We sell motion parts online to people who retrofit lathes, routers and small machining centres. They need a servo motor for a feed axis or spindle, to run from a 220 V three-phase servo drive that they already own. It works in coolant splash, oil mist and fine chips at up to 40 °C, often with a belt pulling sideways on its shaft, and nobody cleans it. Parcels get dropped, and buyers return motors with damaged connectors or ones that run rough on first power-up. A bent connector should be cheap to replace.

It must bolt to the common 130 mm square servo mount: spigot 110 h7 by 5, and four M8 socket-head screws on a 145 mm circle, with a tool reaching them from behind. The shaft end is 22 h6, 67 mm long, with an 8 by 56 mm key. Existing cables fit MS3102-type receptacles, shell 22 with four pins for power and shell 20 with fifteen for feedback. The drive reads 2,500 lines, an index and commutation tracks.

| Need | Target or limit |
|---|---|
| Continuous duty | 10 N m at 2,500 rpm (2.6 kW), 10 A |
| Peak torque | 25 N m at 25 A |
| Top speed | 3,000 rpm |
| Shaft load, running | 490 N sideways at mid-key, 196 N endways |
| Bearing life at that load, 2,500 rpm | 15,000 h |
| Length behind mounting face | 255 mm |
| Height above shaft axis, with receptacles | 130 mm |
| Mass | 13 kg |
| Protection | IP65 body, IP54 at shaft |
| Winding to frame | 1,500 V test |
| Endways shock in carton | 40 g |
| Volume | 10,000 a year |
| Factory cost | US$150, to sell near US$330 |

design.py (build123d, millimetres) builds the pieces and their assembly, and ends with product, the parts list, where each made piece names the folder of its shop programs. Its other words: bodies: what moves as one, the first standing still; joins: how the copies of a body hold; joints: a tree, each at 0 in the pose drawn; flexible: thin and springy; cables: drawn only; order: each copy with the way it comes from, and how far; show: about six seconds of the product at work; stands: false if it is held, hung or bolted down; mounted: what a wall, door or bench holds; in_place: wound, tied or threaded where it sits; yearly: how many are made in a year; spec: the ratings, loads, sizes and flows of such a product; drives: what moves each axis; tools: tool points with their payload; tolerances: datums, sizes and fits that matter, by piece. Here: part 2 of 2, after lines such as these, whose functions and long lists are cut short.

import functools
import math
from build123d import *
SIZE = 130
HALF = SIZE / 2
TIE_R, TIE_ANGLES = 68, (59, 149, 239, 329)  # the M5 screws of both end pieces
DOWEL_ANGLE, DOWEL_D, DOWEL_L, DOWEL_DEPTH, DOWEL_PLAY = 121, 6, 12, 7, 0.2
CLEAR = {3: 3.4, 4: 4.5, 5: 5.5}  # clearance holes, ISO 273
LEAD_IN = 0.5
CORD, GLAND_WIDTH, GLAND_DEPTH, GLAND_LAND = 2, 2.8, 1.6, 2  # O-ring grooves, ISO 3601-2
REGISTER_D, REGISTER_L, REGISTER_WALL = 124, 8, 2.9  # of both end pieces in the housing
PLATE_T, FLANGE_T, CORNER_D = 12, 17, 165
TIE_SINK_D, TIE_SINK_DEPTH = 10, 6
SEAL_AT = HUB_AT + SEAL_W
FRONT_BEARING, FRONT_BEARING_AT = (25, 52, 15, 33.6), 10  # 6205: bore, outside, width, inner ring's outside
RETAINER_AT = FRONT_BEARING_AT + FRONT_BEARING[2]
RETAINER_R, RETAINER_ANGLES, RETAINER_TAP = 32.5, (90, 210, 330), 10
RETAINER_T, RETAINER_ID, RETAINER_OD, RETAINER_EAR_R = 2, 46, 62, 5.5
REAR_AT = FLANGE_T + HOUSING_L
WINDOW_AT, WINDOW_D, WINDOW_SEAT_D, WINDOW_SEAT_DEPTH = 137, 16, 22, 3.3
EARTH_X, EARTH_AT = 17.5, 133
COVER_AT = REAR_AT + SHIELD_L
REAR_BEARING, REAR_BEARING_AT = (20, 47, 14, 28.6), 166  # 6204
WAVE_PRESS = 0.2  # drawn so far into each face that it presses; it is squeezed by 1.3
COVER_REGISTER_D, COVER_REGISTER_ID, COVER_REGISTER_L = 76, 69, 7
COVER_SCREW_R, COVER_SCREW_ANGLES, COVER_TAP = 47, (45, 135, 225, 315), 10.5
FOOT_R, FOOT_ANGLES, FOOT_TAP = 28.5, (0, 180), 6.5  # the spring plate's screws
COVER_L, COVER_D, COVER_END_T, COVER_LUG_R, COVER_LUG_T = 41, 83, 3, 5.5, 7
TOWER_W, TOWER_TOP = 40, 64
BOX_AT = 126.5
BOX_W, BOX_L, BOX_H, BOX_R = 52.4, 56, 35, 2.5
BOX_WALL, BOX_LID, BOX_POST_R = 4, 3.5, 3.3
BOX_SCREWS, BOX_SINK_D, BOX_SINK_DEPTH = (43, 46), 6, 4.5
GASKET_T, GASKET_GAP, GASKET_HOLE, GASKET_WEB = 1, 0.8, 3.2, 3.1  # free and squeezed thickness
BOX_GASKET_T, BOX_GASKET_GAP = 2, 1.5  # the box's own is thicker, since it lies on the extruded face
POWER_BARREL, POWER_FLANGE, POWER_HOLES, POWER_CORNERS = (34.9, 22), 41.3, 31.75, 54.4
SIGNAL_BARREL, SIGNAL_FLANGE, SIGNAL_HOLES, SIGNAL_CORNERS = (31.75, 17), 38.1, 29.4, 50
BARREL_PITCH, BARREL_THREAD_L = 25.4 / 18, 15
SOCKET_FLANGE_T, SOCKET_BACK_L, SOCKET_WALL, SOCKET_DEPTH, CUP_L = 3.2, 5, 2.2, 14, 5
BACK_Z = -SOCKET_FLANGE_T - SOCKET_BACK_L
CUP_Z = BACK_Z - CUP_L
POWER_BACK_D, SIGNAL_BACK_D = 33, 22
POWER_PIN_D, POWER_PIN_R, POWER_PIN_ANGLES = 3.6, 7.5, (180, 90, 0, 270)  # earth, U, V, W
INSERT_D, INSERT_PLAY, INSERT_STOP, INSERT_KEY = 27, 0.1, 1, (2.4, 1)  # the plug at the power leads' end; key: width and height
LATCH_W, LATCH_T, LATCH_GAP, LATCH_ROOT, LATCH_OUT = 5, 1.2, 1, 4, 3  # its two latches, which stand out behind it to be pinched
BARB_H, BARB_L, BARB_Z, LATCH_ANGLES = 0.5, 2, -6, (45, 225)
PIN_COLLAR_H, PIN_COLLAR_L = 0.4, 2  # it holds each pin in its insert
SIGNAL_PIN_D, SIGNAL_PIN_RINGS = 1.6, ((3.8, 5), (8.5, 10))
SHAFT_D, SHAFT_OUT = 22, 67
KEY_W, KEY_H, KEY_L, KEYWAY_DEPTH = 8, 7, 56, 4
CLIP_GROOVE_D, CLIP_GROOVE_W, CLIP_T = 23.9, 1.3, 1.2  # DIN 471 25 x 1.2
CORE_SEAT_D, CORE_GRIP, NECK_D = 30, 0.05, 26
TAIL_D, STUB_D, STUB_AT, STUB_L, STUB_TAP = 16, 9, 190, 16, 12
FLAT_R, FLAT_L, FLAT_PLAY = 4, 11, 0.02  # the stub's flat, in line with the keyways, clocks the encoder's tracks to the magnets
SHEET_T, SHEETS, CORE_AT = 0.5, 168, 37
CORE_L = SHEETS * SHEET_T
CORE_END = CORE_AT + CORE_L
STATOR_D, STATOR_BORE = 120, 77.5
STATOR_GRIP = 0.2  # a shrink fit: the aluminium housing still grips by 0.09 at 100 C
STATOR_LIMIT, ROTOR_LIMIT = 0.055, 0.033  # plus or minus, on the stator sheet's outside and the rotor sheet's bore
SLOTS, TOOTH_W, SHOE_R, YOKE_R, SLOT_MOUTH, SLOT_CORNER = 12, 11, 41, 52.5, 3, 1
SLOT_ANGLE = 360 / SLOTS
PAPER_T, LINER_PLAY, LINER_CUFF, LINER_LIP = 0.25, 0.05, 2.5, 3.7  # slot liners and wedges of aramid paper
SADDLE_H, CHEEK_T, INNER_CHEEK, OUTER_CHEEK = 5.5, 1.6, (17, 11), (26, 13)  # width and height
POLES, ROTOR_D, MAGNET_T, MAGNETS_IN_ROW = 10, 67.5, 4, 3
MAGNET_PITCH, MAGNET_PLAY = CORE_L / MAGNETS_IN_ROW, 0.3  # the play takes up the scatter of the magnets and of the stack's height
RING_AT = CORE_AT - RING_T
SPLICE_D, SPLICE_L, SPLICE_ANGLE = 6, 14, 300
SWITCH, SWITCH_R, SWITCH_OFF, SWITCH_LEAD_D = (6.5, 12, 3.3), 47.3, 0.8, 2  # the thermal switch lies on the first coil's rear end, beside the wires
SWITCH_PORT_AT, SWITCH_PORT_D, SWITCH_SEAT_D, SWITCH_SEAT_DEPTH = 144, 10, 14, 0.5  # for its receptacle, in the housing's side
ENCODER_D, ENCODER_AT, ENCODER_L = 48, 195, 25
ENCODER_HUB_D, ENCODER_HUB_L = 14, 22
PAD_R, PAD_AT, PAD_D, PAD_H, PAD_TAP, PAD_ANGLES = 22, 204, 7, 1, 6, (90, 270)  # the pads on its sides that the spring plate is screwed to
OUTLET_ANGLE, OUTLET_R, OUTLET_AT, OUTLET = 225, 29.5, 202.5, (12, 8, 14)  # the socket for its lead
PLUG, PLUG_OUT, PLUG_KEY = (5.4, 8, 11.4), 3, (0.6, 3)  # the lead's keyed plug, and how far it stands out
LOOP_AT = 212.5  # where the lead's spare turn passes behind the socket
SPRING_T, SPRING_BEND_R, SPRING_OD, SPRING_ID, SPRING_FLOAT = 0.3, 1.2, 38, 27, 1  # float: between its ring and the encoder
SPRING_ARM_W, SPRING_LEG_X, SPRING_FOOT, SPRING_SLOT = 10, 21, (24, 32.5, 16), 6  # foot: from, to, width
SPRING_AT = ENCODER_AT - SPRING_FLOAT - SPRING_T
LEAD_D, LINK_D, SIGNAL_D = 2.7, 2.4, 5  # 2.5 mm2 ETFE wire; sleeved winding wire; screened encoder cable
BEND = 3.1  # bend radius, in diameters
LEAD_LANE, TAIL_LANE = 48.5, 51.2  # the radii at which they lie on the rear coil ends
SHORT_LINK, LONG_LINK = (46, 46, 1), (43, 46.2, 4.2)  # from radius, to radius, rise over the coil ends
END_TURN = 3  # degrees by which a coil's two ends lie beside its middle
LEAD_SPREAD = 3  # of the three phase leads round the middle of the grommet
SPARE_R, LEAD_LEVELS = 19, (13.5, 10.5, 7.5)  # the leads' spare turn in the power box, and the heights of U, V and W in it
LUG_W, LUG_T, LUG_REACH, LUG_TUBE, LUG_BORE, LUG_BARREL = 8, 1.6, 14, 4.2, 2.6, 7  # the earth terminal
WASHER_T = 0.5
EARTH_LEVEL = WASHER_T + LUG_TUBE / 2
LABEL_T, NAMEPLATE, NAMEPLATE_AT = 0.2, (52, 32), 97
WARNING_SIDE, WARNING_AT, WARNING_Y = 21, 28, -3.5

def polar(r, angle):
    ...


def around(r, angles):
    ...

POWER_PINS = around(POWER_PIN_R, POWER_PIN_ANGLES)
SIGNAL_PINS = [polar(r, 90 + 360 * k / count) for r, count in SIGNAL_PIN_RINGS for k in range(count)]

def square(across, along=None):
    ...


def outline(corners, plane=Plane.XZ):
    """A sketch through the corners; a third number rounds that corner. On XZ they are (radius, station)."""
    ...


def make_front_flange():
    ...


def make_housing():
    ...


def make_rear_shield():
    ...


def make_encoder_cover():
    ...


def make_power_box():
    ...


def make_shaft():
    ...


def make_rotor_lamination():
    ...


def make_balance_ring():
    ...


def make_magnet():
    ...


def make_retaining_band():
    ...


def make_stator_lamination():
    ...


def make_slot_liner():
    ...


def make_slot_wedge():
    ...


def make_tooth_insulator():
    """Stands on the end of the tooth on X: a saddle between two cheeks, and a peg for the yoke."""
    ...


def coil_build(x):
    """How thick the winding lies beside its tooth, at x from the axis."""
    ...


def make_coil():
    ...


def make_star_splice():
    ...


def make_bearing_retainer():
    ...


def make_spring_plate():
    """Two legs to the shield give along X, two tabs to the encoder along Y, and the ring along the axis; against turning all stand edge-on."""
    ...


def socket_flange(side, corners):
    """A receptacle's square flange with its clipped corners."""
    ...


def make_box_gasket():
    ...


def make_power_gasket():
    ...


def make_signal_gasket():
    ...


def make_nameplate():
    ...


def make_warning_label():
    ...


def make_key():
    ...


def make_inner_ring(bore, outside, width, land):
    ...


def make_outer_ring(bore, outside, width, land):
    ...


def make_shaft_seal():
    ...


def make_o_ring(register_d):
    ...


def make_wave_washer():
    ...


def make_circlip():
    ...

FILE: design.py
def make_grommet():
    bore, flange, groove, lip = 12, 21, 2, 2
    with BuildPart() as grommet:
        revolve(outline([
            (bore / 2, lip, 0.4), (flange / 2, lip, 0.8), (flange / 2, 0, 0.8), (WINDOW_D / 2, 0), (WINDOW_D / 2, -groove),
            (flange / 2, -groove, 0.8), (flange / 2, -groove - lip, 0.8), (bore / 2, -groove - lip, 0.4)]), Axis.Z)
    return grommet.part


def make_encoder_plug(grip=0.02):
    """It goes in along Y; the rib on its outer side keys it."""
    thick, long, wide = PLUG
    with BuildPart() as plug:
        Box(thick + grip, long, wide + grip)
        with Locations((thick / 2, 0, wide / 4)):
            Box(2 * PLUG_KEY[0], long, PLUG_KEY[1])
    return plug.part


def make_encoder_body():
    outlet, socket = Rot(0, 0, OUTLET_ANGLE) * Pos(OUTLET_R, 0, OUTLET_AT - ENCODER_AT), make_encoder_plug(0)
    with BuildPart() as body:
        with BuildSketch():
            Circle(ENCODER_D / 2)
            Circle(ENCODER_HUB_D / 2 + 0.1, mode=Mode.SUBTRACT)
        extrude(amount=ENCODER_L)
        chamfer(body.edges().filter_by(GeomType.CIRCLE).group_by(SortBy.RADIUS)[-1], 0.8)
        with Locations(*[(x, y, ENCODER_L / 2) for x, y in around(ENCODER_D / 2, FOOT_ANGLES)]):  # flutes for the driver
            Box(4, 8, ENCODER_L, mode=Mode.SUBTRACT)
        with Locations(outlet * Pos(-1.5, 0)):
            Box(*OUTLET)
        add(outlet * Pos(0, -PLUG_OUT) * socket, mode=Mode.SUBTRACT)
        with Locations(*[Rot(0, 0, a) * Pos(PAD_R - PAD_H, 0, PAD_AT - ENCODER_AT) * Rot(0, 90, 0) for a in PAD_ANGLES]):  # flutes for the tabs, each with its pad
            Box(2 * ENCODER_L, SPRING_ARM_W + 2, ENCODER_D / 4, align=(Align.CENTER, Align.CENTER, Align.MIN), mode=Mode.SUBTRACT)
            Cylinder(PAD_D / 2, PAD_H, align=(Align.CENTER, Align.CENTER, Align.MIN))
            Hole(3 / 2, PAD_TAP - PAD_H)
    return body.part


def make_encoder_hub():
    with BuildPart() as hub:
        revolve(outline([
            (STUB_D / 2 + 0.3, 0), (ENCODER_HUB_D / 2, 0), (ENCODER_HUB_D / 2, ENCODER_HUB_L), (CLEAR[4] / 2, ENCODER_HUB_L),
            (CLEAR[4] / 2, STUB_L + 1), (STUB_D / 2, STUB_L + 1), (STUB_D / 2, 0.3)]), Axis.Z)
        start = STUB_L - FLAT_L + 1
        flat = outline([(STUB_D / 2, start), (FLAT_R, start + 1), (FLAT_R, STUB_L + 1), (STUB_D / 2, STUB_L + 1)], Plane.YZ)
        extrude(flat, amount=STUB_D / 3, both=True)  # the bore's flat, with its lead-in
    return hub.part


def receptacle(barrel, side, corners, holes, hole_d, back_d):
    """The barrel stands on the flange's face at z = 0."""
    d, length = barrel
    with BuildPart() as shell:
        extrude(socket_flange(side, corners), amount=-SOCKET_FLANGE_T)
        revolve(outline([
            (0, BACK_Z), (back_d / 2, BACK_Z), (back_d / 2, 0), (d / 2, 0), (d / 2, length - 0.8), (d / 2 - 0.8, length),
            (d / 2 - SOCKET_WALL + 0.4, length), (d / 2 - SOCKET_WALL, length - 0.4), (d / 2 - SOCKET_WALL, length - SOCKET_DEPTH), (0, length - SOCKET_DEPTH)]), Axis.Z)
        with Locations((0, SOCKET_WALL - d / 2, length - 1)):  # the key that clocks the plug
            Box(2.4, 2.4, SOCKET_DEPTH - 1, align=(Align.CENTER, Align.CENTER, Align.MAX))
        with Locations(*square(holes)):
            Hole(hole_d / 2)
    return shell.part


def make_signal_receptacle():
    with BuildPart() as shell:  # with its insert
        add(receptacle(SIGNAL_BARREL, SIGNAL_FLANGE, SIGNAL_CORNERS, SIGNAL_HOLES, 3.2, SIGNAL_BACK_D))
        with Locations(*SIGNAL_PINS):
            add(make_pin(SIGNAL_PIN_D, SIGNAL_BARREL, CUP_Z), mode=Mode.SUBTRACT)
    return shell.part


def make_power_receptacle():
    r, floor, (key_w, key_h) = INSERT_D / 2, POWER_BARREL[1] - SOCKET_DEPTH, INSERT_KEY
    with BuildPart() as shell:
        add(receptacle(POWER_BARREL, POWER_FLANGE, POWER_CORNERS, POWER_HOLES, 3, POWER_BACK_D))
        # the insert's bore, with a lead-in, the groove for its barbs, a shoulder and a keyway
        revolve(outline([
            (0, BACK_Z), (r + 0.8, BACK_Z), (r, BACK_Z + 0.8), (r, BARB_Z), (r + 0.8, BARB_Z), (r + 0.8, BARB_Z + BARB_L + 0.5), (r, BARB_Z + BARB_L + 0.5),
            (r, floor - INSERT_STOP), (r - INSERT_STOP, floor - INSERT_STOP), (r - INSERT_STOP, floor), (0, floor)]), Axis.Z, mode=Mode.SUBTRACT)
        with Locations((0, -r, BACK_Z)):
            Box(key_w + INSERT_PLAY, 2 * key_h + INSERT_PLAY, floor - INSERT_STOP - BACK_Z, align=(Align.CENTER, Align.CENTER, Align.MIN), mode=Mode.SUBTRACT)
    return shell.part


def make_power_insert():
    r, top, (key_w, key_h) = (INSERT_D - INSERT_PLAY) / 2, POWER_BARREL[1] - SOCKET_DEPTH - INSERT_STOP, INSERT_KEY
    edge, tip = math.sqrt(r**2 - (LATCH_W / 2) ** 2), BACK_Z - LATCH_OUT
    with BuildPart() as insert:
        revolve(outline([(0, BACK_Z), (r, BACK_Z), (r, top - LEAD_IN), (r - LEAD_IN, top), (0, top)]), Axis.Z)
        with Locations((0, -r, top - 1)):
            Box(key_w, 2 * key_h, top - 1 - BACK_Z, align=(Align.CENTER, Align.CENTER, Align.MAX))
        with Locations(Pos(0, 0, LATCH_ROOT)), PolarLocations(edge - LATCH_T - LATCH_GAP, 2, LATCH_ANGLES[0]):  # room for the latches to bend
            Box(r, LATCH_W + 2 * LATCH_GAP, LATCH_ROOT - BACK_Z, align=(Align.MIN, Align.CENTER, Align.MAX), mode=Mode.SUBTRACT)
        latch = [(edge - LATCH_T, LATCH_ROOT), (edge - LATCH_T, tip), (edge, tip), (edge, BARB_Z), (r + BARB_H, BARB_Z), (edge, BARB_Z + BARB_L), (edge, LATCH_ROOT)]
        for angle in LATCH_ANGLES:
            extrude(outline(latch, Plane.XZ.rotated((0, 0, angle))), amount=LATCH_W / 2, both=True)
        with Locations(*POWER_PINS):
            Hole(POWER_PIN_D / 2)
            Cylinder(POWER_PIN_D / 2 + PIN_COLLAR_H, PIN_COLLAR_L, mode=Mode.SUBTRACT)
    return insert.part


def make_pin(d, barrel, back):
    """From its solder cup or crimp barrel, which opens at back, to its round tip in the receptacle's barrel."""
    with BuildPart() as pin:
        revolve(outline([(0, back + 3), (0.39 * d, back + 3), (0.39 * d, back), (d / 2, back), (d / 2, barrel[1] - 3, 0.4 * d), (0, barrel[1] - 3)]), Axis.Z)
        Cylinder(d / 2 + PIN_COLLAR_H, PIN_COLLAR_L)
    return pin.part


def make_thermal_switch():
    """It lies on z = 0, and its lead leaves at the far end along Y."""
    with BuildPart() as switch:
        Box(*SWITCH, align=(Align.CENTER, Align.MIN, Align.MIN))
        chamfer(switch.edges().group_by(Axis.Z)[-1], 0.5)
    return switch.part


def make_switch_receptacle():
    """Its flange sits on z = 0; the shank ends level with the housing's bore."""
    r, shank_l = SWITCH_PORT_D / 2, HALF - SWITCH_SEAT_DEPTH - STATOR_D / 2
    with BuildPart() as shell:
        revolve(outline([(0, -shank_l), (r, -shank_l), (r, 0), (6.5, 0), (6.5, 3), (4, 3), (4, 9.5), (3.2, 9.5), (3.2, 3.5), (0, 3.5)]), Axis.Z)
        with Locations(*[(x, y, 3) for x, y in around(1.5, (30, 150, 270))]):  # pins
            Cylinder(0.5, 5.5, align=(Align.CENTER, Align.CENTER, Align.MIN))
    return shell.part


def make_earth_terminal():
    with BuildPart() as lug:
        with BuildSketch():
            Circle(LUG_W / 2)
            with Locations((LUG_W / 4, 0)):
                Rectangle(LUG_W / 2 + 0.2, LUG_W)
            Circle(4.3 / 2, mode=Mode.SUBTRACT)
        extrude(amount=LUG_T)
        with BuildSketch(Plane.YZ.offset(LUG_W / 2)):
            with Locations((0, LUG_T / 2)):
                RectangleRounded(LUG_W, LUG_T, 0.2 * LUG_T)
        with BuildSketch(Plane.YZ.offset(LUG_REACH - LUG_BARREL)):
            with Locations((0, LUG_TUBE / 2)):
                RectangleRounded(LUG_TUBE, LUG_TUBE, LUG_TUBE / 2 - 0.02)
        loft()
        with Locations((LUG_REACH - LUG_BARREL / 2, 0, LUG_TUBE / 2)):
            Cylinder(LUG_TUBE / 2, LUG_BARREL, rotation=(0, 90, 0))
            Cylinder(LUG_BORE / 2, LUG_BARREL, rotation=(0, 90, 0), mode=Mode.SUBTRACT)
    return lug.part


def make_washer(bore, outside, teeth=0):
    with BuildPart() as washer:
        with BuildSketch():
            Circle(outside / 2)
            Circle(bore / 2, mode=Mode.SUBTRACT)
            if teeth:
                with PolarLocations(outside / 2, teeth):
                    Rectangle(1.8, 0.6, mode=Mode.SUBTRACT)
        extrude(amount=WASHER_T)
    return washer.part


def make_dowel():
    with BuildPart() as dowel:
        Cylinder(DOWEL_D / 2 + 0.006, DOWEL_L, align=(Align.CENTER, Align.CENTER, Align.MIN))  # m6
        chamfer(dowel.edges().filter_by(GeomType.CIRCLE), 0.6)
    return dowel.part


def shank(d, length):
    return [(0, -length), (0.38 * d, -length), (d / 2, 0.12 * d - length)]


def make_cap_screw(d, length):
    """ISO 4762"""
    head, key = {3: (5.5, 2.5), 4: (7, 3), 5: (8.5, 4)}[d]
    with BuildPart() as screw:
        revolve(outline([*shank(d, length), (d / 2, 0), (head / 2, 0), (head / 2, 0.9 * d), (head / 2 - 0.08 * d, d), (0, d)]), Axis.Z)
        with BuildSketch(Plane.XY.offset(d)):
            RegularPolygon(key / 2, 6, major_radius=False)
        extrude(amount=-0.55 * d, mode=Mode.SUBTRACT)
    return screw.part


def make_pan_screw(d, length):
    """ISO 7045"""
    head, height = {3: (5.6, 2.4), 4: (8, 3.1)}[d]
    with BuildPart() as screw:
        revolve(outline([*shank(d, length), (d / 2, 0), (head / 2, 0), (head / 2, height, 0.55 * height), (0, height)]), Axis.Z)
        with BuildSketch(Plane.XY.offset(height)):
            Rectangle(0.5 * head, 0.2 * d)
            Rectangle(0.2 * d, 0.5 * head)
        extrude(amount=-0.55 * height, mode=Mode.SUBTRACT)
    return screw.part


def make_countersunk_screw(d, length):
    """ISO 10642"""
    with BuildPart() as screw:
        revolve(outline([*shank(d, length), (d / 2, -0.62 * d), (1.12 * d, 0), (0, 0)]), Axis.Z)
        with BuildSketch():
            RegularPolygon(d / 3, 6, major_radius=False)
        extrude(amount=-0.44 * d, mode=Mode.SUBTRACT)
    return screw.part


# ---------------------------------------------------------------- places

MOTOR = Plane((0, 0, HALF), x_dir=(-1, 0, 0), z_dir=(0, 1, 0))
POWER_FACE = SIZE + BOX_H - BOX_LID - GASKET_GAP
TOWER_AT = COVER_AT + COVER_L / 2
TOWER_FACE = HALF + TOWER_TOP
SIGNAL_FACE = TOWER_FACE + GASKET_GAP + SOCKET_FLANGE_T
GASKET_SINK, BOX_GASKET_SINK = (GASKET_T - GASKET_GAP) / 2, (BOX_GASKET_T - BOX_GASKET_GAP) / 2
GLAND_MIDDLE = GLAND_LAND + GLAND_WIDTH / 2
TEETH = [k * SLOT_ANGLE for k in range(SLOTS)]
BOX_FOOT = Vector(0, BOX_AT, SIZE)
EARTH_SCREW = Vector(-EARTH_X, EARTH_AT - BOX_AT)


def on_axis(station, angle=0, r=0, turned=False):
    """A place on or round the axis; a turned piece has its Z toward the front."""
    return MOTOR.location * Rot(0, 0, angle) * Pos(r, 0, station) * Rot(180 * turned, 0, 0)


def on_band(station, y=0):
    return Plane((-HALF, station, HALF + y), x_dir=(0, -1, 0), z_dir=(-1, 0, 0)).location


# ---------------------------------------------------------------- wiring

SLEEVE = "#d9b24a plastic"


def cable(d, finish, points):
    """A cable on the frame through points of the product, heading from each toward the next."""
    points = [Vector(p) for p in points]
    chords = [(b - a) / (b - a).length ** 2 for a, b in zip(points, points[1:])]
    ways = [(a + b).normalized() for a, b in zip([chords[0], *chords], [*chords, chords[-1]])]
    return {"d": d, "finish": finish, "through": [["frame", [round(v, 2) for v in p], [round(v, 3) for v in w]] for p, w in zip(points, ways)]}


def ring_point(r, angle, station):
    return on_axis(station, angle, r).position


def ease(t):
    t = min(max(t, 0), 1)
    return (1 - math.cos(math.pi * t)) / 2


def crown(r):
    """The station of a coil's rear end at radius r."""
    return CORE_END + SADDLE_H + coil_build(r)


def link(start, end, lane_from, lane_to, rise):
    """From coil to coil over the rear coil ends."""
    steps, ramp = max(round(abs(end - start) / 7.5), 6), min(25 / abs(end - start), 0.5)
    return cable(LINK_D, SLEEVE, [
        ring_point(r := lane_from + (lane_to - lane_from) * t, start + (end - start) * t, crown(r) + LINK_D / 2 + rise * ease(min(t, 1 - t) / ramp))
        for t in (k / steps for k in range(steps + 1))])


def star_tail(start, way, tier):
    """From a phase's last coil to the star splice; tier sets it over or under its neighbour."""
    r, low = YOKE_R + CHEEK_T / 2, crown(TAIL_LANE) + LINK_D / 2
    level = CORE_END + OUTER_CHEEK[1] + SPLICE_D / 2 + tier * LINK_D / 2
    sweep = (way * (SPLICE_ANGLE - start)) % 360 - math.degrees(SPLICE_L / 2 / r)
    steps = round(sweep / 5)
    return cable(LINK_D, SLEEVE, [
        ring_point(TAIL_LANE + (r + 0.4 - TAIL_LANE) * ease((a - 3) / 20), start + way * a, low + (level - low) * ease(a / 18))
        for a in (sweep * k / steps for k in range(steps + 1))])


def turn_up(lane, x, side, bend, station):
    """The bend from a lane round the axis to straight up at x, reached from that side; and the angle at which it starts."""
    centre = Vector(x + side * bend, math.sqrt((lane + bend) ** 2 - (x + side * bend) ** 2))
    start = math.degrees(math.atan2(centre.Y, centre.X))
    sweep = start if side > 0 else 180 - start
    arc = [centre + Vector(polar(bend, 90 + side * (90 + sweep * (1 - k / 5)))) for k in range(6)]
    return start, [MOTOR.from_local_coords((p.X, p.Y, station)) for p in arc]


def direction(point):
    return math.degrees(math.atan2(point.Y, point.X))


def onto_turn(spot, run, way):
    """Seen from above in the box: a lead runs out from spot and bends onto the spare turn; way 1 is anticlockwise.
    Gives its heading, the points of its bend, and the angle at which it joins the turn."""
    bend = BEND * LEAD_D
    inner, reach = SPARE_R - bend, math.hypot(run, bend)
    joins = direction(spot) + way * math.degrees(math.acos((spot.length**2 + inner**2 - reach**2) / (2 * spot.length * inner)))
    centre = Vector(polar(inner, joins))
    heading = direction(centre - spot) - way * math.degrees(math.atan2(bend, run))
    sweep = (way * (joins - heading) + 90) % 360
    return heading, [centre + polar(bend, joins - way * sweep * (1 - k / 4)) for k in range(4)], joins


def off_upright(spot, level, up):
    """A lead that stands upright at spot, over (up 1) or under its level, and bends onto the spare turn; and the angle at which it joins it."""
    bend = BEND * LEAD_D
    heading, points, joins = onto_turn(spot, bend, -up)
    quarter = [spot + polar(bend - out, heading) + (0, 0, up * (bend - rise)) for out, rise in around(bend, range(0, 90, 15))]
    return [BOX_FOOT + p + (0, 0, level) for p in quarter + points], joins


def spare_turn(start, level, pin):
    """From the angle start anticlockwise round the box and up into the pin, so that the box can be lifted and turned over."""
    rise, end = off_upright(Vector(pin), level, 1)
    sweep = (end - start - 90) % 360 + 90
    steps = round(sweep / 15)
    turn = [BOX_FOOT + (*polar(SPARE_R, start + sweep * k / steps), level) for k in range(steps + 1)]
    return turn + rise[::-1] + [(pin[0], BOX_AT + pin[1], POWER_FACE + BACK_Z)]


def phase_lead(start, side, place, pin, level, finish, lane=LEAD_LANE):
    """From a phase's first coil round to the window, up through its place in the grommet, and round the box to its pin."""
    x, station, _ = Vector(0, WINDOW_AT) + polar(LEAD_SPREAD, place)
    end, bend = turn_up(lane, x, side, BEND * LEAD_D, station)
    steps, low = round(abs(end - start) / 7.5), crown(lane) + LEAD_D / 2
    run = [ring_point(lane, start + (end - start) * k / steps, low + (station - low) * ease(k / min(steps, 6))) for k in range(steps)]
    out, joins = off_upright(Vector(-x, station - BOX_AT), level, -1)
    return cable(LEAD_D, finish, run + bend + [(-x, station, SIZE - WINDOW_SEAT_DEPTH)] + out + spare_turn(joins, level, pin))


def earth_lead():
    """It lies under the phase leads, and has more slack than the shortest of them, which takes any pull first."""
    _, out, joins = onto_turn(EARTH_SCREW, LUG_REACH, 1)
    return cable(LEAD_D, "#8fb82e plastic", [BOX_FOOT + p + (0, 0, EARTH_LEVEL) for p in out] + spare_turn(joins, EARTH_LEVEL, POWER_PINS[0]))


def switch_lead():
    """From the thermal switch through a loop of slack to its receptacle, so that this can be drawn out and soldered."""
    bend, (back, rise) = 1.1 * BEND * SWITCH_LEAD_D, polar(SWITCH[2] / 2, 90 + SLOT_ANGLE / 2)
    x, y, z = SWITCH_R + back, SWITCH_OFF + SWITCH[1], crown(SWITCH_R) + rise
    top = z + 2 * bend
    loop = [(x, y + out, z + bend + up) for out, up in around(bend, range(-90, 91, 30))]
    turn = [(x + bend + out, bend + side, top + (SWITCH_PORT_AT - top) * ease((k + 2) / 6)) for k, (out, side) in enumerate(around(bend, range(180, 271, 30)))]
    return cable(SWITCH_LEAD_D, "white plastic", [MOTOR.from_local_coords(p) for p in (*loop, *turn, (STATOR_D / 2, 0, SWITCH_PORT_AT))])


def encoder_lead():
    """From its plug a full spare turn round the encoder, so that the cover comes off with the lead on it, and up the tower."""
    end, bend = turn_up(OUTLET_R, 0, -1, BEND * SIGNAL_D, TOWER_AT)
    start = OUTLET_ANGLE - math.degrees((PLUG_OUT + PLUG[1] / 2) / OUTLET_R)
    sweep = start - end + 360
    run = [ring_point(OUTLET_R, start - a, OUTLET_AT + (LOOP_AT - OUTLET_AT) * ease((a - 120) / 200) + (TOWER_AT - LOOP_AT) * ease((a - 360) / (sweep - 360)))
           for a in (sweep * k / 36 for k in range(36))]
    return cable(SIGNAL_D, "grey plastic", run + bend + [(0, TOWER_AT, SIGNAL_FACE + CUP_Z)])


# ---------------------------------------------------------------- the product

if __name__ == "__main__":
    stator_lamination, rotor_lamination, magnet = make_stator_lamination(), make_rotor_lamination(), make_magnet()
    insulator, liner, coil, balance_ring = make_tooth_insulator(), make_slot_liner(), make_coil(), make_balance_ring()
    dowel, power_pin, signal_pin, washer = make_dowel(), make_pin(POWER_PIN_D, POWER_BARREL, BACK_Z), make_pin(SIGNAL_PIN_D, SIGNAL_BARREL, CUP_Z), make_washer(3.2, 7)
    m5x20, m5x40, m4x10, m4x16, m3x35 = (make_cap_screw(*size) for size in ((5, 20), (5, 40), (4, 10), (4, 16), (3, 35)))
    m3x5, m3x6, m3x10, m3x8 = make_pan_screw(3, 5), make_pan_screw(3, 6), make_pan_screw(3, 10), make_countersunk_screw(3, 8)
    wedge, o_ring = make_slot_wedge(), make_o_ring(REGISTER_D)
    earth = Pos(-EARTH_X, EARTH_AT, SIZE) * Rot(0, 0, onto_turn(EARTH_SCREW, LUG_REACH, 1)[0])
    assembly = Compound(children=[
        on_axis(FLANGE_T) * make_housing(),  # Housing-1
        on_axis(0) * make_front_flange(),  # Front flange-1
        on_axis(REAR_AT) * make_rear_shield(),  # Rear shield-1
        on_axis(COVER_AT) * make_encoder_cover(),  # Encoder cover-1
        Pos(0, BOX_AT, SIZE) * make_power_box(),  # Power box-1
        on_axis(0) * make_shaft(),  # Shaft-1
        Pos(0, -SHAFT_OUT, HALF + SHAFT_D / 2 - KEYWAY_DEPTH) * make_key(),  # Key-1
        *[on_axis(CORE_AT + k * SHEET_T) * stator_lamination for k in range(SHEETS)],  # Stator lamination
        *[on_axis(CORE_AT - LINER_CUFF, a + SLOT_ANGLE / 2) * liner for a in TEETH],  # Slot liner
        *[on_axis(CORE_AT - LINER_CUFF, a + SLOT_ANGLE / 2) * wedge for a in TEETH],  # Slot wedge
        *[on_axis(z, a, turned=z == CORE_AT) * insulator for z in (CORE_AT, CORE_END) for a in TEETH],  # Tooth insulator
        *[on_axis(CORE_AT + CORE_L / 2, a) * coil for a in TEETH],  # Coil
        on_axis(CORE_END + OUTER_CHEEK[1] + SPLICE_D / 2, SPLICE_ANGLE, YOKE_R + CHEEK_T / 2) * make_star_splice(),  # Star splice-1
        on_axis(crown(SWITCH_R), 0, SWITCH_R) * Pos(0, SWITCH_OFF) * Rot(0, -SLOT_ANGLE / 2, 0) * make_thermal_switch(),  # Thermal switch-1
        on_axis(SWITCH_PORT_AT, 0, HALF - SWITCH_SEAT_DEPTH) * Rot(0, 90, 0) * make_switch_receptacle(),  # Switch receptacle-1
        *[on_axis(CORE_AT + k * SHEET_T) * rotor_lamination for k in range(SHEETS)],  # Rotor lamination
        *[on_axis(CORE_AT + k * MAGNET_PITCH + MAGNET_PLAY / 2, pole * 360 / POLES) * magnet for k in range(MAGNETS_IN_ROW) for pole in range(POLES)],  # Magnet
        on_axis(CORE_AT) * make_retaining_band(),  # Retaining band-1
        *[on_axis(z) * balance_ring for z in (RING_AT, CORE_END)],  # Balance ring
        on_axis(FRONT_BEARING_AT) * make_inner_ring(*FRONT_BEARING),  # Front bearing inner ring-1
        on_axis(FRONT_BEARING_AT) * make_outer_ring(*FRONT_BEARING),  # Front bearing outer ring-1
        on_axis(REAR_BEARING_AT) * make_inner_ring(*REAR_BEARING),  # Rear bearing inner ring-1
        on_axis(REAR_BEARING_AT) * make_outer_ring(*REAR_BEARING),  # Rear bearing outer ring-1
        on_axis(FRONT_BEARING_AT - CLIP_T) * make_circlip(),  # Circlip-1
        on_axis(REAR_BEARING_AT + REAR_BEARING[2] - WAVE_PRESS) * make_wave_washer(),  # Wave washer-1
        on_axis(RETAINER_AT) * make_bearing_retainer(),  # Bearing retainer-1
        *[on_axis(RETAINER_AT + RETAINER_T, a, RETAINER_R) * m4x10 for a in RETAINER_ANGLES],  # Retainer screw
        on_axis(SEAL_AT, turned=True) * make_shaft_seal(),  # Shaft seal-1
        *[on_axis(z) * o_ring for z in (FLANGE_T + GLAND_MIDDLE, REAR_AT - GLAND_MIDDLE)],  # Housing O-ring
        on_axis(COVER_AT + GLAND_MIDDLE) * make_o_ring(COVER_REGISTER_D),  # Cover O-ring-1
        *[on_axis(z, DOWEL_ANGLE, TIE_R) * dowel for z in (FLANGE_T + DOWEL_DEPTH - DOWEL_L, REAR_AT - DOWEL_DEPTH)],  # Dowel
        *[on_axis(TIE_SINK_DEPTH, a, TIE_R, turned=True) * m5x20 for a in TIE_ANGLES],  # Flange screw
        *[on_axis(COVER_AT, a, TIE_R) * m5x40 for a in TIE_ANGLES],  # Shield screw
        *[on_axis(COVER_AT + COVER_LUG_T, a, COVER_SCREW_R) * m4x16 for a in COVER_SCREW_ANGLES],  # Cover screw
        on_axis(ENCODER_AT) * make_encoder_body(),  # Encoder body-1
        on_axis(OUTLET_AT, OUTLET_ANGLE, OUTLET_R) * Pos(0, -PLUG_OUT) * make_encoder_plug(),  # Encoder plug-1
        on_axis(STUB_AT) * make_encoder_hub(),  # Encoder hub-1
        on_axis(STUB_AT + ENCODER_HUB_L) * m4x16,  # Hub screw-1
        on_axis(SPRING_AT) * make_spring_plate(),  # Spring plate-1
        *[on_axis(PAD_AT, a, PAD_R + SPRING_T) * Rot(0, 90, 0) * m3x5 for a in PAD_ANGLES],  # Encoder screw
        *[on_axis(COVER_AT + SPRING_T, a, FOOT_R) * washer for a in FOOT_ANGLES],  # Foot washer
        *[on_axis(COVER_AT + SPRING_T + WASHER_T, a, FOOT_R) * m3x6 for a in FOOT_ANGLES],  # Foot screw
        Pos(0, WINDOW_AT, SIZE - WINDOW_SEAT_DEPTH) * make_grommet(),  # Grommet-1
        earth * make_washer(4.3, 8, 11),  # Toothed washer-1
        earth * Pos(0, 0, WASHER_T) * make_earth_terminal(),  # Earth terminal-1
        earth * Pos(0, 0, WASHER_T + LUG_T) * make_pan_screw(4, 8),  # Earth screw-1
        Pos(0, BOX_AT, SIZE - BOX_GASKET_SINK) * make_box_gasket(),  # Box gasket-1
        *[Pos(x, BOX_AT + y, SIZE + BOX_H - BOX_SINK_DEPTH) * m3x35 for x, y in square(*BOX_SCREWS)],  # Box screw
        Pos(0, BOX_AT, POWER_FACE - GASKET_SINK) * make_power_gasket(),  # Power gasket-1
        Pos(0, BOX_AT, POWER_FACE) * make_power_receptacle(),  # Power receptacle-1
        Pos(0, BOX_AT, POWER_FACE) * make_power_insert(),  # Power insert-1
        *[Pos(x, BOX_AT + y, POWER_FACE) * power_pin for x, y in POWER_PINS],  # Power pin
        *[Pos(x, BOX_AT + y, SIZE + BOX_H) * m3x8 for x, y in square(POWER_HOLES)],  # Power receptacle screw
        Pos(0, TOWER_AT, TOWER_FACE - GASKET_SINK) * make_signal_gasket(),  # Signal gasket-1
        Pos(0, TOWER_AT, SIGNAL_FACE) * make_signal_receptacle(),  # Signal receptacle-1
        *[Pos(x, TOWER_AT + y, SIGNAL_FACE) * signal_pin for x, y in SIGNAL_PINS],  # Signal pin
        *[Pos(x, TOWER_AT + y, SIGNAL_FACE) * m3x10 for x, y in square(SIGNAL_HOLES)],  # Signal receptacle screw
        on_band(NAMEPLATE_AT) * make_nameplate(),  # Nameplate-1
        on_band(WARNING_AT, WARNING_Y) * make_warning_label(),  # Warning label-1
    ])


def copies(name, count, first=1, step=1):
    return [f"{name}-{k}" for k in range(first, count + 1, step)]


def put(names, way, travel):
    return {"put": [names] if isinstance(names, str) else names, "from": list(way), "travel": travel}


def barrel_thread(d, length):
    return {"male": True, "d": d, "pitch": round(BARREL_PITCH, 3), "from": [0, 0, length], "to": [0, 0, length - BARREL_THREAD_L]}


def outward(angle):
    return [round(v, 4) for v in ring_point(1, angle, 0) - ring_point(0, angle, 0)]


FRONT, REAR, UP, DOWN, FAR_SIDE = (0, -1, 0), (0, 1, 0), (0, 0, 1), (0, 0, -1), (-1, 0, 0)
STATOR_SHEETS, ROTOR_SHEETS = copies("Stator lamination", SHEETS), copies("Rotor lamination", SHEETS)
MAGNETS = copies("Magnet", POLES * MAGNETS_IN_ROW)
POWER_PLUG = ["Power insert-1", *copies("Power pin", len(POWER_PINS))]
SIGNAL_SOCKET = ["Signal receptacle-1", *copies("Signal pin", len(SIGNAL_PINS))]
BLACK, BLACK_STEEL = "#17191d paint", "blackened steel"
PAPER = "aramid paper"  # calendered (Nomex 410), class H
POWER_UNIT = "keyed snap-in insert for receptacle shell 22, with 4 crimp pins for 2.5 mm2, 500 V 30 A"
SIGNAL_UNIT = "flange receptacle shell 20, 15 pins, 200 V 5 A"
ENCODER_UNIT = "optical encoder 48 mm, bore 9 with a flat, 2500 lines with index and U V W for 10 poles phased to the flat, line driver, 5 V 0.2 A"

product = {
    "name": "AC servo motor, 130 frame, 2.6 kW",
    "yearly": 10000,
    "pieces": {
        "Housing": {"folder": "housing", "material": "aluminium 6063-T6", "finish": BLACK},
        "Front flange": {"folder": "front_flange", "material": "aluminium A380", "finish": "aluminium", "inside": BLACK},  # painted black but for its turned face and spigot
        "Rear shield": {"folder": "rear_shield", "material": "aluminium A380", "finish": BLACK},
        "Encoder cover": {"folder": "encoder_cover", "material": "aluminium A380", "finish": BLACK},
        "Power box": {"folder": "power_box", "material": "aluminium A380", "finish": "#262d34 paint"},
        "Shaft": {"folder": "shaft", "material": "steel C45", "finish": "bright steel"},
        "Stator lamination": {"folder": "stator_lamination", "material": "electrical steel M400-50A", "finish": "grey steel"},
        "Rotor lamination": {"folder": "rotor_lamination", "material": "electrical steel M400-50A", "finish": "grey steel"},
        "Slot liner": {"folder": "slot_liner", "material": PAPER, "finish": "#efe6c8 plastic"},
        "Slot wedge": {"folder": "slot_wedge", "material": PAPER, "finish": "#efe6c8 plastic"},
        "Tooth insulator": {"folder": "tooth_insulator", "material": "PA6-GF30 V0", "finish": "#e6dcb8 plastic"},
        "Balance ring": {"folder": "balance_ring", "material": "aluminium 6061-T6", "finish": "aluminium"},
        "Bearing retainer": {"folder": "bearing_retainer", "material": "steel DC01", "finish": "zinc steel"},
        "Spring plate": {"folder": "spring_plate", "material": "stainless spring steel 301", "finish": "stainless steel"},
        "Box gasket": {"folder": "box_gasket", "material": "rubber NBR", "finish": "black rubber"},
        "Power gasket": {"folder": "power_gasket", "material": "rubber NBR", "finish": "black rubber"},
        "Signal gasket": {"folder": "signal_gasket", "material": "rubber NBR", "finish": "black rubber"},
        "Nameplate": {"folder": "nameplate", "material": "PET", "finish": "#b4b6ba plastic"},
        "Warning label": {"folder": "warning_label", "material": "PET", "finish": "#d8c23a plastic"},
        "Coil": {"bought": "enamelled copper winding wire, class 200, 2 x 0.95 mm, 22 turns, 10 A", "material": "copper", "finish": "copper", "grams": 66},
        "Star splice": {"bought": "insulated parallel crimp splice, 6 mm2, 600 V", "material": "copper, tinned", "finish": "yellow plastic", "grams": 1.5},
        "Thermal switch": {"bought": "bimetal winding thermostat, opens at 140 C plus or minus 5, 250 V 1.6 A, sleeved for 2 kV, proof against varnish, with a twin lead", "material": "steel", "finish": "white plastic", "grams": 1.5},
        "Switch receptacle": {"bought": "panel receptacle M8, 3 pins, 60 V 3 A, with its seal, to screw into M10 x 0.75", "material": "brass", "finish": "nickel", "grams": 6,
                              "threads": [{"male": True, "d": SWITCH_PORT_D, "pitch": 0.75, "from": [0, 0, 0], "to": [0, 0, SWITCH_SEAT_DEPTH + STATOR_D / 2 - HALF]}]},
        "Magnet": {"bought": "NdFeB arc magnet N38SH, R37.75 x R33.75 x 27.7, 26 degrees, oriented parallel, magnetised after fitting", "material": "neodymium", "finish": "nickel", "grams": 13.5},
        "Retaining band": {"bought": "epoxy glass banding tape, class H, two layers of 0.2", "material": "glass fibre", "finish": "#d8cf9a plastic", "grams": 15},
        "Key": {"bought": "parallel key GB/T 1096 C 8 x 7 x 56, with jacking hole", "material": "steel C45", "finish": "bright steel", "grams": 24},
        "Front bearing inner ring": {"bought": "BEARING 6205", "grams": 36},  # both bearings are sealed and greased for life, 2RS C3
        "Front bearing outer ring": {"bought": "BEARING 6205", "grams": 92},
        "Rear bearing inner ring": {"bought": "BEARING 6204", "grams": 30},
        "Rear bearing outer ring": {"bought": "BEARING 6204", "grams": 76},
        "Circlip": {"bought": "shaft circlip DIN 471 25 x 1.2, groove 23.9 x 1.3", "material": "spring steel", "finish": "blackened spring steel", "grams": 1.8},
        "Wave washer": {"bought": "wave spring washer for bearing 6204, 46.6 x 39.2 x 0.6, 3.5 high when free, 110 N at 2.2", "material": "spring steel", "finish": "bright steel", "grams": 2.3, "flexible": True},
        "Shaft seal": {"bought": "rotary shaft seal 22 x 35 x 7, type A, nbr", "material": "rubber", "finish": "black rubber", "grams": 9},
        "Housing O-ring": {"bought": "ORING 119x2"},  # both sizes are drawn stretched onto their grooves
        "Cover O-ring": {"bought": "ORING 71x2"},
        "Grommet": {"bought": "silicone rubber grommet for a 16 mm hole, 16 x 12, 2 mm panel, 200 C", "material": "silicone", "finish": "black rubber", "grams": 1.4, "flexible": True},
        "Encoder body": {"bought": ENCODER_UNIT, "material": "aluminium", "finish": "#3a3a3e plastic", "grams": 105,
                         "threads": [{"male": False, "d": 3, "pitch": 0.5, "from": [0, side * PAD_R, PAD_AT - ENCODER_AT], "to": [0, side * (PAD_R - PAD_TAP), PAD_AT - ENCODER_AT]} for side in (1, -1)]},
        "Encoder hub": {"bought": ENCODER_UNIT, "material": "stainless steel", "finish": "stainless steel", "grams": 18},
        "Encoder plug": {"bought": "keyed crimp plug, 2 x 8 ways at 1.25 mm, friction lock, 50 V 1 A", "material": "PA6", "finish": "white plastic", "grams": 0.6},
        "Power receptacle": {"bought": "flange receptacle shell 22 for a snap-in insert, rear mount with its flange tapped M3", "material": "aluminium", "finish": "#1c222b paint", "grams": 30,
                             "threads": [{"male": False, "d": 3, "pitch": 0.5, "from": [x, y, 0], "to": [x, y, -SOCKET_FLANGE_T]} for x, y in square(POWER_HOLES)] + [barrel_thread(*POWER_BARREL)]},
        "Power insert": {"bought": POWER_UNIT, "material": "PBT-GF30 V0", "finish": "black plastic", "grams": 9},

        "Power pin": {"bought": POWER_UNIT, "material": "brass", "finish": "gold", "grams": 2.5},
        "Signal receptacle": {"bought": SIGNAL_UNIT, "material": "aluminium", "finish": "#1c222b paint", "grams": 30, "threads": [barrel_thread(*SIGNAL_BARREL)]},
        "Signal pin": {"bought": SIGNAL_UNIT, "material": "brass", "finish": "gold", "grams": 0.4},
        "Earth terminal": {"bought": "bare ring terminal 2.5 mm2, M4", "material": "copper, tinned", "finish": "tin", "grams": 1.2},
        "Toothed washer": {"bought": "serrated lock washer DIN 6798 A 4.3", "material": "spring steel", "finish": "zinc steel", "grams": 0.15},
        "Earth screw": {"bought": "ISO7045 M4x8"},
        "Dowel": {"bought": "ISO2338 6x12"},
        "Flange screw": {"bought": "ISO4762 M5x20", "finish": BLACK_STEEL},
        "Shield screw": {"bought": "ISO4762 M5x40", "finish": BLACK_STEEL},
        "Retainer screw": {"bought": "ISO4762 M4x10", "finish": BLACK_STEEL},
        "Cover screw": {"bought": "ISO4762 M4x16", "finish": BLACK_STEEL},
        "Hub screw": {"bought": "ISO4762 M4x16", "finish": BLACK_STEEL},
        "Box screw": {"bought": "ISO4762 M3x35", "finish": BLACK_STEEL},
        "Encoder screw": {"bought": "ISO7045 M3x5"},
        "Foot screw": {"bought": "ISO7045 M3x6"},
        "Foot washer": {"bought": "ISO7089 M3"},
        "Power receptacle screw": {"bought": "countersunk sealing screw M3 x 8, head to ISO 10642 with an O-ring under it", "material": "steel", "finish": BLACK_STEEL, "grams": 0.5,
                                   "threads": [{"male": True, "d": 3, "pitch": 0.5, "from": [0, 0, -2], "to": [0, 0, -8]}]},
        "Signal receptacle screw": {"bought": "ISO7045 M3x10", "finish": BLACK_STEEL},
    },
    "bodies": {
        "frame": ["Housing-1"],
        "rotor": ["Shaft-1", "Key-1", *ROTOR_SHEETS, *MAGNETS, "Retaining band-1", *copies("Balance ring", 2), "Front bearing inner ring-1",
                  "Rear bearing inner ring-1", "Circlip-1", "Encoder hub-1", "Hub screw-1"],
    },
    "joins": [
        # every screw goes in with thread locker, which is not listed as a join
        # the sheets carry a bonding varnish; each stack goes in as one, shrunk into the housing or onto the shaft
        *[[a, b, "glue"] for stack in (STATOR_SHEETS, ROTOR_SHEETS) for a, b in zip(stack, stack[1:])],
        *[[sheet, "Housing-1", "press"] for sheet in STATOR_SHEETS],
        *[[sheet, "Shaft-1", "press"] for sheet in ROTOR_SHEETS],
        *[[f"Slot liner-{k}", f"Coil-{k}", "glue"] for k in range(1, SLOTS + 1)],
        *[[f"Slot wedge-{k}", f"Slot liner-{k}", "glue"] for k in range(1, SLOTS + 1)],
        *[[f"Tooth insulator-{k + 1}", STATOR_SHEETS[-(k // SLOTS)], "glue"] for k in range(2 * SLOTS)],
        *[[f"Coil-{k % SLOTS + 1}", f"Tooth insulator-{k + 1}", "glue"] for k in range(2 * SLOTS)],
        ["Star splice-1", f"Tooth insulator-{SLOTS + 1 + round(SPLICE_ANGLE / SLOT_ANGLE)}", "glue"],
        *[[name, ROTOR_SHEETS[round((k // POLES + 0.5) * MAGNET_PITCH / SHEET_T)], "glue"] for k, name in enumerate(MAGNETS)],
        *[["Retaining band-1", name, "glue"] for name in MAGNETS],
        *[[name, "Shaft-1", "press"] for name in (*copies("Balance ring", 2), "Front bearing inner ring-1", "Rear bearing inner ring-1")],
        ["Key-1", "Shaft-1", "press"],  # tight between the keyway's two flanks only
        ["Circlip-1", "Shaft-1", "snap"],
        ["Shaft seal-1", "Front flange-1", "press"],
        *[[name, "Housing-1", "press"] for name in copies("Dowel", 2)],
        ["Encoder plug-1", "Encoder body-1", "press"],  # held by its contacts and its friction lock
        ["Power insert-1", "Power receptacle-1", "snap"],
        ["Thermal switch-1", "Coil-1", "glue"],
        ["Switch receptacle-1", "Housing-1", "glue"],  # screwed in with thread sealant
        ["Nameplate-1", "Housing-1", "glue"],
        ["Warning label-1", "Housing-1", "glue"],
    ],
    "tolerances": {  # the two shrink fits that carry the torque
        "Housing": {"features": [{"at": [0, -STATOR_D / 2, CORE_AT + CORE_L / 2 - FLANGE_T], "size": "JS7"}]},
        "Stator lamination": {"features": [{"at": [0, -(STATOR_D + STATOR_GRIP) / 2, SHEET_T / 2], "size": [-STATOR_LIMIT, STATOR_LIMIT]}]},
        "Shaft": {"features": [{"at": [0, -(CORE_SEAT_D + CORE_GRIP) / 2, CORE_AT + CORE_L / 2], "size": "js6"}]},
        "Rotor lamination": {"features": [{"at": [0, -CORE_SEAT_D / 2, SHEET_T / 2], "size": [-ROTOR_LIMIT, ROTOR_LIMIT]}]},
    },
    "joints": [{"name": "shaft", "type": "hinge", "on": "frame", "moves": "rotor", "at": [0, FRONT_BEARING_AT + FRONT_BEARING[2] / 2, HALF], "axis": [0, 1, 0]}],
    "drives": [{"joint": "shaft", "by": ["Coil-1", "Magnet-1"], "rated": 10, "peak": 25, "speed": 18000, "brake": False}],
    "tools": [{"on": "Shaft-1", "at": [0, KEY_L / 2 - SHAFT_OUT, HALF], "payload_kg": 50}],
    # Rails, both from the servo drive in its cabinet, which has the fuses, the overload limit, and the contactor that the stop button opens:
    #   3 x 0 to 220 V, 10 A rated, 25 A peak: power pins 2, 3, 4 of the keyed insert -> leads U, V, W of 2.5 mm2 -> four coils in series each -> star splice.
    #     A phase's coils are wound right, left, left, right along its chain; the rows of magnets alternate north and south. 70 V at 1000 rpm.
    #     Leads and links are laced to the coil ends and varnished, which relieves them; the lacing is not drawn
    #   Earth: power pin 1 -> green and yellow lead of 2.5 mm2 -> ring terminal on the bare housing; castings and box meet it on masked faces.
    #   5 V, 0.2 A: signal pins 2, 3 -> screened cable -> plug -> encoder; A, B, Z, U, V, W come back as pairs on pins 4 to 15, the screen on pin 1.
    # Thermal switch, in the 24 V circuit of the stop button: M8 receptacle pins 1 and 4 -> twin lead -> switch on a coil end. At 140 C it opens, and the contactor with it.
    # There is no brake or fan.
    "cables": [
        phase_lead(150, -1, 210, POWER_PINS[1], LEAD_LEVELS[0], "red plastic"),
        phase_lead(30, 1, 330, POWER_PINS[2], LEAD_LEVELS[1], "yellow plastic"),
        phase_lead(270, -1, 90, POWER_PINS[3], LEAD_LEVELS[2], "blue plastic"),
        *[link(a + END_TURN, a + SLOT_ANGLE - END_TURN, *SHORT_LINK) for a in TEETH[1::2]],
        *[link(a + END_TURN, a + 5 * SLOT_ANGLE - END_TURN, *LONG_LINK) for a in TEETH[2::4]],
        star_tail(240, 1, -1), star_tail(0, -1, 0), star_tail(120, 1, 1),
        earth_lead(),
        encoder_lead(),
        switch_lead(),
    ],
    "order": [
        {"group": "stator", "steps": [
            {"put": STATOR_SHEETS[:1]},
            *[put(sheet, REAR, 10) for sheet in STATOR_SHEETS[1:]],
            put(copies("Slot liner", SLOTS), REAR, 100),
            put(copies("Tooth insulator", SLOTS), FRONT, 20),
            put(copies("Tooth insulator", 2 * SLOTS, SLOTS + 1), REAR, 20),
            {"put": copies("Coil", SLOTS), "in_place": "wound"},
            put(copies("Slot wedge", SLOTS), REAR, 105),
            put("Star splice-1", REAR, 20),
            put("Thermal switch-1", REAR, 20)]},
        {"group": "rotor core", "steps": [
            {"put": ROTOR_SHEETS[:1]},
            *[put(sheet, REAR, 10) for sheet in ROTOR_SHEETS[1:]]]},
        {"group": "rotor", "steps": [
            {"put": ["Shaft-1"]},
            put("Balance ring-1", REAR, 180),
            put("@rotor core", REAR, 175),  # warmed to 180 C, and pressed home where it is tight; a sleeve backs the front bearing's shoulder
            put("Balance ring-2", REAR, 90),
            *[put(name, outward(k * 360 / POLES), 20) for k, name in enumerate(MAGNETS)],
            {"put": ["Retaining band-1"], "in_place": "wound"},
            put(["Rear bearing inner ring-1", "Rear bearing outer ring-1"], REAR, 50)]},
        {"group": "front end", "steps": [
            {"put": ["Front flange-1"]},
            put(["Front bearing inner ring-1", "Front bearing outer ring-1"], REAR, 30),
            put("Bearing retainer-1", REAR, 20),
            put(copies("Retainer screw", 3), REAR, 20),
            put("Housing O-ring-1", REAR, 20),
            put("@rotor", REAR, 110),  # a sleeve through the seal's bore backs the inner ring
            put("Circlip-1", FRONT, 85),
            put("Shaft seal-1", FRONT, 80),
            put("Key-1", UP, 20)]},
        {"group": "rear end", "steps": [
            {"put": ["Rear shield-1"]},
            put("Housing O-ring-2", FRONT, 20),
            put("Cover O-ring-1", REAR, 20),
            put("Wave washer-1", FRONT, 40)]},
        {"group": "cover", "steps": [
            {"put": ["Encoder cover-1"]},
            put("Signal gasket-1", UP, 20),
            put(SIGNAL_SOCKET, UP, 30),  # with the encoder's lead on it, fed down through the tower
            put(copies("Signal receptacle screw", 4), UP, 30)]},
        {"group": "box", "steps": [
            {"put": ["Power box-1"]},
            put("Power gasket-1", DOWN, 40),
            put("Power receptacle-1", DOWN, 60),
            put(copies("Power receptacle screw", 4), UP, 30),
            put(POWER_PLUG, DOWN, 55)]},  # crimped to the leads beforehand, it clicks in while the box is held beside the window
        {"group": "encoder", "steps": [
            {"put": ["Encoder body-1", "Encoder hub-1"]},
            put("Spring plate-1", FRONT, 20),
            *[put(name, outward(a), 20) for name, a in zip(copies("Encoder screw", 2), PAD_ANGLES)]]},
        {"put": ["Housing-1"]},
        put("@stator", REAR, 140),  # into the housing at 180 C, with 0.25 of play; the fixture holds the notch under the window
        put("Dowel-1", FRONT, 20),
        put("Dowel-2", REAR, 20),
        put("Grommet-1", UP, 20),
        put("Switch receptacle-1", FAR_SIDE, 20),  # soldered to its lead, which is first turned back six times
        put("@front end", FRONT, 200),  # on a guide, since the magnets pull sideways
        put(copies("Flange screw", 4), FRONT, 40),
        put("@rear end", REAR, 60),
        put(copies("Shield screw", 4), REAR, 60),
        put("Toothed washer-1", UP, 20),
        put("Earth terminal-1", UP, 20),
        put("Earth screw-1", UP, 20),
        put("Box gasket-1", UP, 20),
        put("@box", UP, 60),  # the leads settle in their spare turn
        put(copies("Box screw", 4), UP, 60),
        put("@encoder", REAR, 30),  # the flat sets it within 2 degrees of the rotor's zero
        put("Hub screw-1", REAR, 30),
        put("Encoder plug-1", outward(OUTLET_ANGLE - 90), 10),
        put(copies("Foot washer", 2), REAR, 40),
        put(copies("Foot screw", 2), REAR, 45),  # tightened once the encoder is trimmed in its slots (6 degrees each way), the rotor locked by direct current
        put("@cover", REAR, 45),
        put(copies("Cover screw", 4), REAR, 55),
        put(["Nameplate-1", "Warning label-1"], FAR_SIDE, 20),
    ],
    "show": [
        {"move": {"shaft": 90}, "seconds": 0.7},
        {"move": {"shaft": -90}, "seconds": 1},
        {"move": {"shaft": 1080}, "seconds": 2.5, "steady": True},
        {"move": {"shaft": 0}, "seconds": 2},
    ],
    "stands": False,
    "mounted": ["Front flange-1"],
    "spec": {
        "grams": 11500,
        "volts": 220,
        "ip": 65,  # the body, with all three plugs on; the shaft's exit is IP54
        "mates": [["Front flange-1", "PCD 145"]],
        "loads": [
            {"joint": "shaft", "newton_metres": 25},
            {"on": "Shaft-1", "newtons": 490, "way": [0, 0, -1], "at": [0, KEY_L / 2 - SHAFT_OUT, HALF]},
            {"on": "Shaft-1", "newtons": 196, "way": [0, 1, 0], "at": [0, -SHAFT_OUT, HALF]},
        ],
    },
}
